We want an eyeshadow palette for people who do their make-up at a bathroom shelf or on the train: eight pressed shades in a hinged tin, with a mirror in the lid. Plan on 200,000 a year. Two shades are base colours, swept on with a broad brush, so give them a clear run of at least 24 mm. The other six need 18 mm each way. Each shade should hold at least 1.5 g. Shut, the tin has to stay within 125 x 75 x 17 mm and 140 g, and it slides into a card sleeve, so nothing may stand proud of its sides. At least 85 x 45 mm of mirror should show.

It should open with one thumb at 3 to 10 N and stay shut any way up in a bag. The lid has to go back to at least 100 degrees, stay at whatever angle it's left, and not tip the tin over on a table. People will rest a finger on the open lid, so 3 N at its front edge mustn't bend anything. Keep the mirror and whatever surrounds it 2 mm off the powder when shut. Nothing sharp where fingers and brushes go, and no rust in a steamy bathroom. It needn't be airtight. Colours are dark red outside and gold around the shades.

We're a general cosmetics packaging plant: moulding, presswork, die-casting, machining, printing, foiling, welding, carton making and filling, plus the usual outside suppliers for glass, wire goods, hardware, foams and adhesives.

---

**What the brief asks of the tin**

The length limit settles the layout and the mass limit caps the metal. The lid brings the hard loads. With its mirror it will weigh about 53 g, centred 32 mm from the hinge, so gravity turns it with up to 0.52 N x 32 mm = 17 N mm. A 3 N push on the edge of the open lid acts 66 mm from the rear wall and makes about 200 N mm, twelve times as much. The first load sizes the hinge's friction and the second its stop.

**Eight shades in 125 mm**

One row of eight would be over 170 mm long even with 18 mm for each shade, so there are two rows of four. I give the two base shades some room beyond their 24 mm, with 27 x 18.5 mm pans in the left column. Four such pans in each row, with 3.5 mm between them and 9 mm for the ends, would need 127.5 mm, so the other six are 22 x 22 mm. The tin comes to 112.5 x 66.5 mm.

Powder could be pressed straight into a moulded tray. At an assumed 5 MPa, though, a square shade takes 458 mm² x 5 MPa = 2.3 kN, too much for a thin plastic floor. Separate pans are filled in a supporting die and glued in afterwards. They are drawn from 0.3 mm aluminium 3003-H14, 3.5 mm deep. The 3.1 mm of powder in a square pan is about 1.39 cm³, or 1.9 g.

**Two rims that meet**

A lid that overlaps the base could hold by friction, but it needs a second outline and leaves a step round the tin. I let the rims butt instead, so both halves are drawn to one outline. Away from the hinge, each wall ends in an inward curl 2.4 mm across, which buries the cut edge and stiffens the wall.

At the front, both walls bow in by 3.2 mm over 45 mm. This leaves two ledges 6.8 mm apart when the tin is shut, and the thumb pushes up on the upper one.

**Holding it shut**

Butting rims give a snap bump nothing to catch on, and a hook would stand up where brushes pass. Magnets work through the parts and their pull fades as soon as the lid lifts. Two in the base face two in the lid, either side of the recess. Between the mirror and the frame's skirt there is only a 2.95 mm strip, so the magnets are 15 x 2 x 4 mm blocks. Shut, they are 2.4 mm apart. I estimate about 5 N to open the lid, friction included.

**A hinge inside the outline**

Knuckles outside the rear wall would catch the sleeve. So the middle 63 mm of the base's rear curl is rolled tighter and set in by 0.7 mm, and the lid's 0.35 mm wall passes behind it, flush with the base. Two tabs of that wall go through windows in the base and are rolled round a 1.4 mm wire, which three eyes of the base hold.

On a plain pin the lid would flop: 0.52 N x 0.15 x 0.7 mm is 0.05 N mm of friction against 17. So the wire has a 0.4 mm kink in each knuckle. The knuckle has 0.1 mm of play on the diameter and presses the kink nearly flat, which I estimate gives 20 N mm. Smaller kinks of 0.15 mm in the two outer eyes keep the wire from turning with the lid. The wire is stainless spring steel 301.

**The stop sets the sheet**

At 115 degrees the lid's wall lands on the sills of the windows, over 57.2 mm of tab. In 0.35 mm sheet at 230 MPa, bending starts at 57.2 x 0.35² / 6 x 230 = 269 N mm, or 4.1 N at the lid's edge. DC01 steel can yield at 140 MPa, and would then bend at 2.5 N. Sheet of 0.25 mm would yield at 2.1 N even at 230 MPa. Sheet of 0.5 mm would add about 25 g to the two shells and take the tin past 140 g. So both shells are 0.35 mm stainless steel 430, ordered with a yield strength of at least 230 MPa and painted dark red. They are far shallower than five corner radii, so one draw is enough. Trimming, piercing, deburring, folding in the recess and curling follow.

**Gold face, red wells**

Foil on a moulding would not cover the sloping edge round each shade. A separate deck of 0.2 mm DC01 steel, lacquered gold, does. Its openings are pierced after forming, and their cut edges lie on the tray, 0.07 mm behind the mouths of the wells.

The tray beneath is moulded in dark red polystyrene (HIPS) with 0.9 mm walls and up to 1 degree of draft. It carries the wells and the magnet pockets. A raised grid on it locates the deck. Four barbs reach 0.3 mm under the base's curl; they lie at the parting, so the mould needs no slides.

**Carrying the mirror**

The mirror is a plain 101 x 53.5 x 1.3 mm rectangle of silvered glass, bought cut to size. A HIPS frame covers its edges and leaves 98 x 51.5 mm showing. Behind the recess the frame's rail is only 1.65 mm wide, too weak for barbs alone to hold the frame against the magnets. So the frame is glued to the glass, and two 4 mm double-sided foam pads stick the glass to the lid. The frame's skirt ends 0.5 mm short of the lid's floor, so the pads land first.

**Order of assembly**

1. Lay the wire in the base, and roll and crimp the eyes round it.
2. Grease the wire where it crosses the windows. Pass the lid's tabs through the windows and close them round the wire.
3. Glue magnets and mirror into the frame, and stick on the pads. Hook the unit under the lid's rear curl, swing it home and press on the glass.
4. Glue magnets into the tray, then hook and swing it into the base.
5. Glue on the deck with elastic glue, as steel and plastic move apart with heat.
6. Glue in the filled pans.

**Check against the brief**

- Size: met, 112.5 x 66.5 x 15.1 mm, with nothing proud of the sides when shut.
- Mass: met, about 120 g.
- Powder: met, about 1.9 g a shade.
- Brush room: met, 26.4 mm in the long pans and 21.4 mm square in the others.
- Mirror: met, 98 x 51.5 mm.
- Opening force: to be tested; estimated at 4.3 to 6.6 N.
- Staying shut: to be tested. The hanging lid pulls with only about 0.3 N at its front edge.
- Opening angle: met, 115 degrees.
- Staying where it is left: to be tested. An estimated 20 N mm against 17 is a thin margin, and the grease in the knuckles may lower it, so the wire's kinks must be sized for greased friction.
- Tipping: met for the lid alone. At the stop the lid tips with about 11 N mm, and the base resists with 20, or 15 with empty pans. A finger's 3 N down on the lid's edge adds about 100, so the tin must then be held; I have yet to ask the buyer if that will do.
- 3 N on the open lid: to be tested. By calculation the tabs start to bend at about 4.1 N, a thin margin that hangs on the sheet's yield strength. At 3 N the stop also puts about 200 N mm / 2.5 mm = 80 N on the wire and the base's three eyes, whose bending must be worked out before release. DC01 could bend at 2.5 N, so I accept that stainless steel 430 costs more and is harder to press. A hard push of 10 to 20 N will still bend the tabs; whether the mass saved is worth that is for the buyer to say.
- Powder clearance: met, 2.95 mm to the frame and more to the glass.
- Sharp edges: met at the curled rims and glass. The deck's openings have cut edges facing the wells, the trimmed pan rims stand 0.1 mm above the powder, and the hinge windows and the lid's uncurled rear rim have cut edges; these are to be tested. All of them are first deburred and rounded, before any paint, lacquer or powder goes on, which adds a step to each pressing. The model still shows them square.
- Rust: to be tested on the whole tin, above all in the knuckles. The paint will rub off there and DC01 would rust, which is the other reason for stainless shells. The deck is DC01 under lacquer alone and can rust where brushes wear it through, so it needs plated or stainless sheet. Bare stainless can gall on the stainless wire, so the knuckles are greased, and the lid's hold at any angle must be tested with the grease in.
- Colours: met.
- 200,000 a year: not shown. Moulding and presswork suit it, but cycle times must be worked out, and painting and lacquering aren't among the plant's listed trades, so an outside coater must be found.

Two more weak spots remain. A shell 0.2 mm too wide, with the deck's 0.15 mm of play, can take all of the front barbs' 0.3 mm hold, so the barbs must be sized to the first shells. And a 1.4 mm slot stays open under each knuckle; it leads under the tray, not to the powder.

The barbs modelled below are not yet sized to real shells. That must be done, the wire's kinks sized, the eyes' bending worked out and the deck's sheet changed, and the stainless shells, greased knuckles and rounded edges tried, before the tin can be released.

design.py (build123d, millimetres) builds the pieces and their assembly, and ends with product, the parts list, where each made piece names the folder of its shop programs. Its other words: bodies: what moves as one, the first standing still; joins: how the copies of a body hold; joints: a tree, each at 0 in the pose drawn; holds_by: the pair that keeps a setting, or hand, or load; flexible: thin and springy; stops: copies that meet at the end of a range; order: each copy with the way it comes from, and how far; show: about six seconds of the product at work; set: formed after fitting; yearly: how many are made in a year; spec: the ratings, loads, sizes and flows of such a product; turn: leaves its place by turning.

FILE: design.py
"""Eight-pan eyeshadow palette in a hinged tin with a mirror."""
from math import atan2, cos, degrees, radians, sin, sqrt, tan

from build123d import *


# Shells
LENGTH, WIDTH, CORNER_R, EDGE_R = 112.5, 66.5, 8.5, 2.3
BASE_H, LID_H = 8, 7
TIN = 0.35  # a heavy gauge, for the hinge and its stop
CURL_R, CURL_ANGLE = 1.2, 270
CURL_Z = BASE_H - CURL_R
RECESS_DEPTH, RECESS_R, RECESS_BLEND = 3.2, 70, 12
RECESS_END = sqrt(RECESS_DEPTH * (2 * (RECESS_R + RECESS_BLEND) - RECESS_DEPTH))
RECESS_STATIONS = [RECESS_END * k / 14 for k in range(-14, 15)]
LEDGE_DROP = 3.4  # from the rim to the thumb ledge
STEP_BLEND, STEP_RISE = 0.55, (1.3, 0.2)  # a step's rise where it runs out, and where it is deepest

# The middle of the base's rear curl is rolled tighter and set in, so that the lid's wall passes behind it
ROLL_R, ROLL_ANGLE, ROLL_L, ROLL_TAPER, NECK_DROP = 0.85, 215, 63, 3, 2.35
ROLL_STEP = 2 * (CURL_R - ROLL_R)
DENT_L, DENT_R, DENT_DEPTH, DENT_TILT = 4.5, 0.7, 0.2, 40

# Hinge: two knuckles of the lid reach through windows under the roll, and turn on a wire that three eyes of the base hold
AXIS_IN, AXIS_Z = 1.6, 5  # from the rear wall and from the floor
AXIS_Y = WIDTH / 2 - AXIS_IN
WIRE_D, BORE_PLAY, END_PLAY, RELIEF = 1.4, 0.05, 0.2, 1
EYE_R, EYE_WRAP, EYE_W, BRIDGE_W = WIRE_D / 2 + TIN, 285, 10, 5
WIRE_L = ROLL_L + 2 * (ROLL_TAPER + EYE_W)
EYES = [((EYE_W - WIRE_L) / 2, EYE_W), (0, BRIDGE_W), ((WIRE_L - EYE_W) / 2, EYE_W)]
WINDOW_W = (ROLL_L - BRIDGE_W) / 2
KNUCKLE_R, KNUCKLE_WRAP, KNUCKLE_W = EYE_R + BORE_PLAY, 270, WINDOW_W - 2 * END_PLAY
KNUCKLES = [side * (BRIDGE_W + WINDOW_W) / 2 for side in (-1, 1)]
KINK = 0.4  # free height of the wire's kink in each knuckle; pressed nearly flat, it is the friction spring
EYE_KINK = 0.15  # free height of the kink in each outer eye; crimped over it, the eye keeps the wire from turning with the lid
KINKS = sorted([(x, KNUCKLE_W, KINK) for x in KNUCKLES] + [(x, width, EYE_KINK) for x, width in EYES[::2]])
WIRE_PATH = [(x + k * width / 2, 0 if k else height) for x, width, height in KINKS for k in (-1, 0, 1)]
RIM_GAP = 0.1  # between the shut rims at the hinge
RIM_UP = BASE_H + RIM_GAP - AXIS_Z
LID_OPEN = 92
LID_SHUT = -degrees(RIM_GAP / (WIDTH - 2 * CURL_R))  # the front rims meet

# Stop: the lid's wall lands on the sills of the windows, over the whole width of both knuckles
LID_STOP, LINTEL_PLAY = 115, 0.3
SILL_Z, LINTEL_Z = AXIS_Z - AXIS_IN * tan(radians(LID_STOP) / 2), AXIS_Z + KNUCKLE_R + LINTEL_PLAY

# Pans
SQUARE, OBLONG = (22, 22), (27, 18.5)
PAN_H, PAN_R, PAN_EDGE_R, PAN_SHEET, CAKE_H = 3.5, 2, 1.5, 0.3, 3.1  # depths
CAKE_GRIP = 0.015  # compacted powder springs back against the pan's wall
PITCH_X, PITCH_Y, ROWS_Y, PAN_Z = 25.5, 27, 0.8, 2.1
FIELD_L = OBLONG[0] + 3 * PITCH_X
ROWS = (ROWS_Y + PITCH_Y / 2, ROWS_Y - PITCH_Y / 2)
OBLONG_AT = [((OBLONG[0] - FIELD_L) / 2, y) for y in ROWS]
SQUARE_AT = [((FIELD_L - SQUARE[0]) / 2 - k * PITCH_X, y) for y in ROWS for k in (2, 1, 0)]

# Deck and tray
DECK_Z, DECK_SHEET, LIP_R, LIP_H, LIP_DRAFT = 7.4, 0.2, 0.6, 0.75, 30
OPENING_PLAY = 0.35  # the cut edge of each opening lies on the tray, behind the edge of its well
LIP_LAND = 0.05  # flat on which each opening is pierced
DECK_INSET, INSET = 2 * CURL_R + 0.15, 2 * CURL_R + 0.25  # deck and mouldings pass inside the curl
WALL, DRAFT, RIB_DRAFT, ROOT_R = 0.9, 1, 0.5, 0.25
WELL_PLAY, HINGE_ROOM = 0.2, 0.5
LAND, LAND_GAP = (92, 55, 0.3), 1.05  # a raised grid between the deck's lips locates it, and leaves 0.25 for glue
TRAY_H = DECK_Z - LIP_H - TIN
PLATE_Z = TRAY_H - WALL

# Four barbs hold each moulding: the rear ones are hooked under the curl, and the front ones spring in past it
BARB_W, BARB_HOLD, BARB_TIP, BARB_H, BARB_SET = 3, 0.3, 0.4, 2, 0.1
BARB_FRONT_X, BARB_REAR_X, BARB_Y = 25, 46.5, WIDTH / 2 - 2 * CURL_R + BARB_HOLD
BARB_SINK = CURL_R + sqrt(CURL_R**2 - (CURL_R - BARB_HOLD) ** 2)  # under the rim, where a barb bears on the curl

# Mirror, frame and magnets
SIGHT = (98, 51.5)
MIRROR, MIRROR_PLAY = (101, 53.5, 1.3), 0.3
SKIRT_GAP, RIB_H, RIB_Y = 30, 3, 15
PAD, PAD_R, PAD_X = (36, 45, 4), 2, 19  # the pads cushion the glass and back the middle of the lid
SKIRT_PLAY = 0.5  # the skirt ends short of the lid's floor, so that the pads land first and can be pressed on
FRAME_H = WALL + MIRROR[2] + PAD[2] - SKIRT_PLAY
FRAME_SINK = LID_H - TIN - SKIRT_PLAY - FRAME_H
MAGNET, MAGNET_X, MAGNET_Y = (15, 2, 4), 37, -28.4  # two facing pairs hold the lid shut
MAGNET_PLAY, MAGNET_SINK = 0.15, 0.2
MAGNET_Z = DECK_Z - DECK_SHEET - MAGNET_SINK - MAGNET[2] - TIN
POCKET_L, POCKET_W = (size + 2 * MAGNET_PLAY for size in MAGNET[:2])
MAGNET_AT = [(-MAGNET_X, MAGNET_Y), (MAGNET_X, MAGNET_Y)]

UP = (Align.CENTER, Align.CENTER, Align.MIN)


def outline(inset):
    """Plan of a rim with its thumb recess, moved in by inset."""
    with BuildSketch() as plan:
        RectangleRounded(LENGTH, WIDTH, CORNER_R)
        with Locations((0, RECESS_DEPTH - RECESS_R - WIDTH / 2)):
            Circle(RECESS_R, mode=Mode.SUBTRACT)
        fillet(plan.vertices().sort_by_distance((0, -WIDTH / 2))[:2], RECESS_BLEND)
        offset(amount=-inset)
    return plan.sketch


def pan_plans(grow):
    """Plans of all eight pans, grown on every side."""
    with BuildSketch() as plans:
        for (length, width), places in ((SQUARE, SQUARE_AT), (OBLONG, OBLONG_AT)):
            with Locations(places):
                RectangleRounded(length + 2 * grow, width + 2 * grow, PAN_R + grow)
    return plans.sketch


def block(length, width, height, corner, edge):
    """Round-cornered block with a rounded bottom edge."""
    with BuildPart() as solid:
        with BuildSketch():
            RectangleRounded(length, width, corner)
        extrude(amount=height)
        fillet(solid.edges().group_by(Axis.Z)[0], edge)
    return solid.part


def cup(length, width, height, corner, edge, sheet):
    """Drawn cup with straight walls."""
    with BuildPart() as drawn:
        add(block(length, width, height, corner, edge))
        offset(amount=-sheet, openings=drawn.faces().sort_by(Axis.Z)[-1])
    return drawn.part


def stepped_wall(height, step, drop=LEDGE_DROP, roll=CURL_R, angle=CURL_ANGLE):
    """Section of a wall (x inward, y up) that steps in at drop under the rim and ends in a roll."""
    rise = STEP_RISE[0] + (STEP_RISE[1] - STEP_RISE[0]) * step / RECESS_DEPTH
    along, up = Vector(step, rise).normalized(), Vector(0, 1)
    with BuildSketch() as section:
        with BuildLine():
            tips = []
            for skin in (0, TIN):
                shift = skin * tan(atan2(step, rise) / 2)
                low = Vector(skin, height - drop - rise / 2 - shift)
                high = low + (step, rise)
                knee = Bezier(low - up * (STEP_BLEND - shift), low, low + along * (STEP_BLEND - shift))
                cove = Bezier(high - along * (STEP_BLEND + shift), high, high + up * (STEP_BLEND + shift))
                curl = CenterArc((step + roll, height - CURL_R), roll - skin, 180, -angle)
                Line((skin, EDGE_R), knee @ 0)
                Line(knee @ 1, cove @ 0)
                Line(cove @ 1, curl @ 0)
                tips.append(curl @ 1)
            Line(*tips)
            Line((0, EDGE_R), (TIN, EDGE_R))
        make_face()
    return section.face()


def recess_at(x):
    """Depth of the thumb recess at x."""
    if abs(x) < RECESS_END * RECESS_R / (RECESS_R + RECESS_BLEND):
        return RECESS_DEPTH - RECESS_R + sqrt(RECESS_R**2 - x**2)
    return RECESS_BLEND - sqrt(RECESS_BLEND**2 - (RECESS_END - abs(x)) ** 2)


def shell(height):
    """Drawn half of the tin, with an inward curl and the thumb recess."""
    with BuildPart() as half:
        add(cup(LENGTH, WIDTH, height - CURL_R, CORNER_R, EDGE_R, TIN))
        rim = half.faces().sort_by(Axis.Z)[-1].outer_wire()
        with BuildSketch(Plane.YZ), Locations((CURL_R - WIDTH / 2, height - CURL_R)):
            Circle(CURL_R)
            Circle(CURL_R - TIN, mode=Mode.SUBTRACT)
            Rectangle(CURL_R, CURL_R, align=Align.MAX, mode=Mode.SUBTRACT)
        sweep(path=rim)
        with Locations((0, -WIDTH / 2, EDGE_R)):
            Box(2 * RECESS_END, 6 * CURL_R, height, align=UP, mode=Mode.SUBTRACT)
        loft([Plane.YZ * Pos(-WIDTH / 2, 0, x) * stepped_wall(height, recess_at(x)) for x in RECESS_STATIONS])
    return half.part


def eye_section():
    """The tail of the base's curl, run on downward and rolled round the wire."""
    with BuildSketch() as section:
        with BuildLine():
            roots = [(WIDTH / 2 - 2 * CURL_R + skin, CURL_Z) for skin in (0, TIN)]
            outer, inner = (CenterArc((AXIS_Y, AXIS_Z), EYE_R - skin, 180, EYE_WRAP) for skin in (0, TIN))
            Polyline(outer @ 0, *roots, inner @ 0)
            Line(outer @ 1, inner @ 1)
        make_face()
    return section.face()


def knuckle_section():
    """A tab of the lid's wall, turned in and rolled round the wire."""
    with BuildSketch() as section:
        with BuildLine():
            tips = []
            for skin in (0, TIN):
                turn = CenterArc((WIDTH / 2 - KNUCKLE_R, LID_H + RIM_UP), KNUCKLE_R - skin, 0, 90)
                curl = CenterArc((AXIS_Y, LID_H + RIM_UP), KNUCKLE_R - skin, 90, KNUCKLE_WRAP)
                Line((WIDTH / 2 - skin, LID_H), turn @ 0)
                Line(turn @ 1, curl @ 0)
                tips.append(curl @ 1)
            Line(*tips)
            Line((WIDTH / 2, LID_H), (WIDTH / 2 - TIN, LID_H))
        make_face()
    return section.face()


def dent(skin):
    """The punch that dents the middle of the roll, grown by skin."""
    with BuildPart() as punch:
        with BuildSketch():
            SlotOverall(DENT_L + 2 * skin, 2 * (DENT_R + skin))
            split(bisect_by=Plane.XZ)
        revolve(axis=Axis.X)
    return Rot(X=DENT_TILT) * Pos(Z=ROLL_R + DENT_R - DENT_DEPTH) * punch.part


def make_base_shell():
    rear = Plane((0, WIDTH / 2, 0), x_dir=(0, -1, 0), z_dir=(-1, 0, 0))
    full = stepped_wall(BASE_H, 0)
    tight = stepped_wall(BASE_H, ROLL_STEP, NECK_DROP, ROLL_R, ROLL_ANGLE)
    roll_y = WIDTH / 2 - ROLL_STEP - ROLL_R
    with BuildPart() as dented:
        Cylinder(ROLL_R - TIN / 2, 2 * DENT_L, rotation=(0, 90, 0))
        add(dent(TIN), mode=Mode.INTERSECT)
    with BuildPart() as base:
        add(shell(BASE_H))
        # The tight roll and its tapers
        with Locations((0, WIDTH / 2, EDGE_R)):
            Box(ROLL_L + 2 * ROLL_TAPER, 6 * CURL_R, BASE_H, align=UP, mode=Mode.SUBTRACT)
        extrude(rear * tight, ROLL_L / 2, both=True)
        for side in (-1, 1):
            loft([rear * Pos(Z=side * ROLL_L / 2) * tight, rear * Pos(Z=side * (ROLL_L / 2 + ROLL_TAPER)) * full], ruled=True)
        # Windows for the knuckles and eyes for the wire
        with Locations([(x, WIDTH / 2, SILL_Z) for x in KNUCKLES]):
            Box(WINDOW_W, 2 * CURL_R, LINTEL_Z - SILL_Z, align=UP, mode=Mode.SUBTRACT)
        for x, width in EYES:
            with Locations((x, WIDTH / 2 - 2 * CURL_R, AXIS_Z)):
                Box(width, 2 * CURL_R, CURL_Z - AXIS_Z, align=UP, mode=Mode.SUBTRACT)
            extrude(Plane.YZ * Pos(Z=x) * eye_section(), width / 2, both=True)
        # The crimping punch dents the roll over the middle eye
        with Locations((0, roll_y, CURL_Z)):
            add(dented.part)
            add(dent(0), mode=Mode.SUBTRACT)
    return base.part


def make_lid_shell():
    wall, root = WIDTH / 2, LID_H - CURL_R
    with BuildPart() as lid:
        add(shell(LID_H))
        # Behind the base's roll the rear wall is left uncurled
        with Locations((0, wall - TIN, root - CURL_R)):
            Box(ROLL_L + 2 * RELIEF, 6 * CURL_R, 2 * CURL_R, align=UP, mode=Mode.SUBTRACT)
            Box(ROLL_L + 2 * RELIEF, TIN, CURL_R, align=(Align.CENTER, Align.MIN, Align.MIN))
            Box(ROLL_L - 2 * END_PLAY, TIN, 2 * CURL_R, align=(Align.CENTER, Align.MIN, Align.MIN))
        # It runs on as two tabs, which are rolled into knuckles
        for x in KNUCKLES:
            extrude(Plane.YZ * Pos(Z=x) * knuckle_section(), KNUCKLE_W / 2, both=True)
    return lid.part


def make_hinge_wire():
    # Drawn with its kinks as they are bent; fitted, the knuckles and the outer eyes press them nearly flat
    with BuildPart() as wire:
        for x, z in WIRE_PATH:
            with BuildSketch(Plane.YZ.offset(x)), Locations((0, z)):
                Circle(WIRE_D / 2)
        loft(ruled=True)
    return wire.part


def barbs():
    """The four barbs of a moulding; they bear on the curl at z = 0 and lead in from +z."""
    back, front = WIDTH / 2 - INSET - WALL + BARB_SET, WIDTH / 2 - INSET - BARB_SET
    corners = ((back, 0), (BARB_Y, 0), (BARB_Y, BARB_TIP), (front, BARB_H), (back, BARB_H))
    with BuildPart() as catches:
        for side, x in ((-1, BARB_FRONT_X), (1, BARB_REAR_X)):
            with BuildSketch(Plane.YZ.offset(-x), Plane.YZ.offset(x)):
                Polygon(*[(side * y, z) for y, z in corners[::side]], align=None)
            extrude(amount=BARB_W / 2, both=True)
    return catches.part


def deck_form(skin):
    """All that lies under the deck's face, less skin: eight shallow pockets and a rounded edge."""
    cove = LIP_R - DECK_SHEET + skin
    foot = OPENING_PLAY + LIP_LAND + cove * tan(radians(90 - LIP_DRAFT) / 2)
    with BuildPart() as form:
        extrude(Pos(Z=LIP_H - skin) * outline(DECK_INSET + skin), -2 * LIP_H)
        extrude(Pos(Z=DECK_SHEET - skin) * pan_plans(foot), LIP_H, taper=-LIP_DRAFT, mode=Mode.SUBTRACT)
        fillet(form.edges().group_by(Axis.Z)[-1], LIP_R - skin)
        fillet([edge for floor in form.faces().filter_by(Plane.XY).group_by(Axis.Z)[1] for edge in floor.edges()], cove)
    return form.part


def make_deck():
    with BuildPart() as deck:
        add(deck_form(0))
        add(deck_form(DECK_SHEET), mode=Mode.SUBTRACT)
        split(bisect_by=Plane.XY)
        extrude(pan_plans(OPENING_PLAY), LIP_H, mode=Mode.SUBTRACT)
    return deck.part


def make_tray():
    seat = PAN_Z - TIN
    with BuildPart() as tray:
        with BuildSketch(Plane.XY.offset(PLATE_Z)):
            add(outline(INSET))
            with Locations((0, WIDTH / 2 - INSET)):
                Rectangle(WIRE_L + 2 * END_PLAY, 2 * HINGE_ROOM, mode=Mode.SUBTRACT)
        extrude(amount=WALL)
        # Eight wells hang from the plate; their walls run on as feet
        extrude(pan_plans(WELL_PLAY + WALL), PLATE_Z, taper=-DRAFT)
        extrude(Pos(Z=seat) * pan_plans(WELL_PLAY), TRAY_H, taper=-DRAFT, mode=Mode.SUBTRACT)
        extrude(pan_plans(WELL_PLAY), seat - WALL, taper=DRAFT, mode=Mode.SUBTRACT)
        under_floors, floors, under_plate = tray.faces().filter_by(Plane.XY).group_by(Axis.Z)[1:4]
        fillet([*(under_floors + floors).edges(), *(edge for root in under_plate[0].inner_wires() for edge in root.edges())], ROOT_R)
        with BuildSketch(Plane.XY.offset(TRAY_H)):
            with Locations((0, ROWS_Y)):
                Rectangle(*LAND[:2])
            add(pan_plans(LAND_GAP), mode=Mode.SUBTRACT)
        extrude(amount=LAND[2])
        add(Pos(Z=BASE_H - BARB_SINK - TIN) * Rot(Y=180) * barbs())
        # Magnet pockets
        with BuildSketch(Plane.XY.offset(PLATE_Z)), Locations(MAGNET_AT):
            RectangleRounded(POCKET_L + 2 * WALL, POCKET_W + 2 * WALL, WALL)
        extrude(amount=MAGNET_Z - WALL - PLATE_Z, taper=RIB_DRAFT)
        with BuildSketch(Plane.XY.offset(MAGNET_Z)), Locations(MAGNET_AT):
            Rectangle(POCKET_L, POCKET_W)
        extrude(amount=MAGNET[2], taper=-RIB_DRAFT, mode=Mode.SUBTRACT)
    return tray.part


def make_mirror_frame():
    back = Plane.XY.offset(WALL)
    with BuildPart() as frame:
        extrude(outline(INSET), WALL)
        # The skirt stiffens the rails and is open behind the recess
        extrude(back * outline(INSET), FRAME_H - WALL, taper=RIB_DRAFT)
        extrude(back * outline(INSET + WALL), FRAME_H, taper=-RIB_DRAFT, mode=Mode.SUBTRACT)
        fillet(frame.faces().filter_by(Plane.XY).sort_by(Axis.Z)[1].edges(), ROOT_R)
        with BuildSketch(back), Locations((0, -WIDTH / 2)):
            Rectangle(SKIRT_GAP, WIDTH)
        extrude(amount=FRAME_H, taper=-RIB_DRAFT, mode=Mode.SUBTRACT)
        # Ribs locate the glass; the front and rear pairs form four pockets for its glue, and the front ones flank the magnets
        with BuildSketch(back):
            with Locations((-MAGNET_X, 0), (MAGNET_X, 0)), GridLocations(POCKET_L + WALL, 0, 2, 1):
                Rectangle(WALL, WIDTH - 2 * INSET - WALL)
            with GridLocations(0, 2 * RIB_Y, 1, 2):
                Rectangle(LENGTH - 2 * INSET - WALL, WALL)
            Rectangle(MIRROR[0] + 2 * MIRROR_PLAY, MIRROR[1] + 2 * MIRROR_PLAY, mode=Mode.SUBTRACT)
        extrude(amount=RIB_H, taper=RIB_DRAFT)
        add(Pos(Z=BARB_SINK - FRAME_SINK) * barbs())
        Box(*SIGHT, WALL, align=UP, mode=Mode.SUBTRACT)
    return frame.part


def make_mirror_pad():
    with BuildPart() as pad:
        with BuildSketch():
            RectangleRounded(*PAD[:2], PAD_R)
        extrude(amount=PAD[2])
    return pad.part


def make_square_pan():
    return cup(*SQUARE, PAN_H, PAN_R, PAN_EDGE_R, PAN_SHEET)


def make_oblong_pan():
    return cup(*OBLONG, PAN_H, PAN_R, PAN_EDGE_R, PAN_SHEET)


def make_cake(pan):
    inset = PAN_SHEET - CAKE_GRIP
    return block(pan[0] - 2 * inset, pan[1] - 2 * inset, CAKE_H, PAN_R - inset, PAN_EDGE_R - inset)


def make_mirror():
    with BuildPart() as glass:
        Box(*MIRROR, align=UP)
    return glass.part


def make_magnet():
    with BuildPart() as magnet:
        Box(*MAGNET, align=UP)
    return magnet.part


if __name__ == "__main__":
    in_lid = Pos(0, AXIS_Y, AXIS_Z) * Rot(X=-LID_OPEN) * Pos(0, -AXIS_Y, RIM_UP)
    on_frame = in_lid * Pos(Z=FRAME_SINK + WALL)
    square_pan, oblong_pan, magnet, pad = make_square_pan(), make_oblong_pan(), make_magnet(), make_mirror_pad()
    squares = [Pos(x, y, PAN_Z + PAN_SHEET) * make_cake(SQUARE) for x, y in SQUARE_AT]
    oblongs = [Pos(x, y, PAN_Z + PAN_SHEET) * make_cake(OBLONG) for x, y in OBLONG_AT]
    assembly = Compound(children=[
        Location() * make_base_shell(),  # Base shell
        in_lid * Pos(Z=LID_H) * Rot(Y=180) * make_lid_shell(),  # Lid shell
        Pos(0, AXIS_Y, AXIS_Z) * make_hinge_wire(),  # Hinge wire
        Pos(Z=TIN) * make_tray(),  # Tray
        Pos(Z=DECK_Z - LIP_H) * make_deck(),  # Deck
        in_lid * Pos(Z=FRAME_SINK) * make_mirror_frame(),  # Mirror frame
        on_frame * make_mirror(),  # Mirror
        *[on_frame * Pos(x, 0, MIRROR[2]) * pad for x in (-PAD_X, PAD_X)],  # Mirror pad
        *[Pos(x, y, TIN + MAGNET_Z) * magnet for x, y in MAGNET_AT],  # Magnet
        *[on_frame * Pos(x, y) * magnet for x, y in MAGNET_AT],  # Magnet
        *[Pos(x, y, PAN_Z) * square_pan for x, y in SQUARE_AT],  # Square pan
        *[Pos(x, y, PAN_Z) * oblong_pan for x, y in OBLONG_AT],  # Oblong pan
        squares[0],  # Brown cake
        squares[1],  # Gold cake
        squares[2],  # Coral cake
        squares[3],  # Yellow cake
        squares[4],  # Orange cake
        squares[5],  # Rust cake
        oblongs[0],  # Peach cake
        oblongs[1],  # Rose cake
    ])

SHADES = {"Brown": "#a9602c", "Gold": "#e5ad6a", "Coral": "#d85048", "Yellow": "#ffb400",
          "Orange": "#df5f31", "Rust": "#b9502a", "Peach": "#f1a158", "Rose": "#dc8c76"}
CAKES = [f"{shade} cake-1" for shade in SHADES]
PANS = [f"Square pan-{k}" for k in range(1, 7)] + ["Oblong pan-1", "Oblong pan-2"]
PADS, TRAY_MAGNETS, LID_MAGNETS = ["Mirror pad-1", "Mirror pad-2"], ["Magnet-1", "Magnet-2"], ["Magnet-3", "Magnet-4"]
LID_OUT = Vector(0, sin(radians(LID_OPEN)), cos(radians(LID_OPEN)))
LID_UP = Vector(1, 0, 0).cross(LID_OUT)
FRAME_HEEL = Vector(0, AXIS_Y, AXIS_Z) + LID_OUT * (RIM_UP + BARB_SINK) + LID_UP * (AXIS_Y - BARB_Y)
TRAY_HEEL = Vector(0, BARB_Y, BASE_H - BARB_SINK)
SHUT, STOP = LID_SHUT - LID_OPEN, LID_STOP - LID_OPEN

product = {
    "name": "Eight-pan eyeshadow palette in a hinged tin",
    "yearly": 200000,

    "pieces": {
        "Base shell": {"folder": "base_shell", "material": "stainless steel 430", "finish": "#962f38 paint", "set": True},
        "Lid shell": {"folder": "lid_shell", "material": "stainless steel 430", "finish": "#962f38 paint", "set": True},
        "Deck": {"folder": "deck", "material": "steel DC01", "finish": "gold"},  # gold-tinted lacquer, no plating
        "Hinge wire": {"folder": "hinge_wire", "material": "stainless spring steel 301", "finish": "stainless steel", "flexible": True},
        "Tray": {"folder": "tray", "material": "HIPS", "finish": "#5c0d12 plastic"},
        "Mirror frame": {"folder": "mirror_frame", "material": "HIPS", "finish": "#88222b plastic"},
        "Mirror pad": {"folder": "mirror_pad", "material": "foam", "finish": "white foam"},  # double-sided foam tape
        "Square pan": {"folder": "square_pan", "material": "aluminium 3003-H14", "finish": "aluminium"},
        "Oblong pan": {"folder": "oblong_pan", "material": "aluminium 3003-H14", "finish": "aluminium"},
        "Mirror": {"bought": "silvered mirror glass {} x {} x {}".format(*MIRROR), "material": "glass", "finish": "chrome", "grams": 17.5},
        "Magnet": {"bought": "block magnet {} x {} x {}, N42, magnetised through its height".format(*MAGNET), "material": "neodymium", "finish": "nickel", "grams": 0.9},
        **{f"{shade} cake": {"bought": f"{shade.lower()} eyeshadow powder, pressed", "material": "pressed powder", "finish": f"{colour} paint", "grams": 1.9}
           for shade, colour in SHADES.items()},
    },

    "bodies": {"base": ["Base shell-1"], "lid": ["Lid shell-1", "Mirror frame-1", "Mirror-1", *PADS, *LID_MAGNETS]},
    "joins": [
        ["Hinge wire-1", "Base shell-1", "crimp"],
        ["Tray-1", "Base shell-1", "snap"],
        ["Mirror frame-1", "Lid shell-1", "snap"],
        ["Deck-1", "Tray-1", "glue"],  # elastic glue, as plastic and steel move apart with heat
        ["Mirror-1", "Mirror frame-1", "glue"],  # elastic, neutral-cure glue fills the four rib pockets to the back of the glass
        *[[pad, other, "glue"] for pad in PADS for other in ("Mirror-1", "Lid shell-1")],
        *[[magnet, "Tray-1", "glue"] for magnet in TRAY_MAGNETS],
        *[[magnet, "Mirror frame-1", "glue"] for magnet in LID_MAGNETS],
        *[[pan, "Tray-1", "glue"] for pan in PANS],
        *[[cake, pan, "press"] for cake, pan in zip(CAKES, PANS)],
    ],
    "joints": [{"name": "lid", "type": "hinge", "on": "base", "moves": "lid", "at": [0, AXIS_Y, AXIS_Z], "axis": [-1, 0, 0],
                "range": [SHUT, STOP], "holds_by": ["Hinge wire-1", "Lid shell-1"]}],
    # Shut, the front rims meet; open, the lid's wall lands on the sills
    "stops": [{"joint": "lid", "at": end, "between": ["Lid shell-1", "Base shell-1"]} for end in (SHUT, STOP)],
    "order": [
        # The wire is laid in, and the base's eyes are rolled round it with the rim
        {"put": ["Hinge wire-1"]},
        {"put": ["Base shell-1"], "from": [0, 0, -1], "travel": 20},
        # The lid comes with its rim curled; its tabs go through the windows and are then closed round the wire
        {"put": ["Lid shell-1"], "from": list(LID_OUT), "travel": 20},
        {"group": "mirror", "steps": [
            {"put": ["Mirror frame-1"]},
            {"put": LID_MAGNETS, "from": list(LID_OUT), "travel": 10},
            {"put": ["Mirror-1"], "from": list(LID_OUT), "travel": 10},
            {"put": PADS, "from": list(LID_OUT), "travel": 10}]},
        # Each moulding is hooked under the rear curl and swung home
        {"put": ["@mirror"], "turn": {"at": list(FRAME_HEEL), "axis": [1, 0, 0], "angle": 12}, "path": [[0, -0.5, 2], [0, -20, 10]]},
        {"group": "tray", "steps": [{"put": ["Tray-1"]}, {"put": TRAY_MAGNETS, "from": [0, 0, 1], "travel": 10}]},
        {"put": ["@tray"], "turn": {"at": list(TRAY_HEEL), "axis": [-1, 0, 0], "angle": 12}, "path": [[0, -1, 0.5], [0, -5, 80]]},
        {"put": ["Deck-1"], "from": [0, 0, 1], "travel": 80},
        *[step for cake, pan in zip(CAKES, PANS) for step in (
            {"group": f"filled {pan}", "steps": [{"put": [pan]}, {"put": [cake], "from": [0, 0, 1], "travel": 10}]},
            {"put": [f"@filled {pan}"], "from": [0, 0, 1], "travel": 80})],
    ],
    "show": [{"move": {"lid": SHUT}, "seconds": 2}, {"move": {"lid": SHUT}, "seconds": 0.5},
             {"move": {"lid": STOP}, "seconds": 2.5}, {"move": {"lid": 0}, "seconds": 1}],
    "spec": {"size": [LENGTH, None, None], "grams": 120},
}
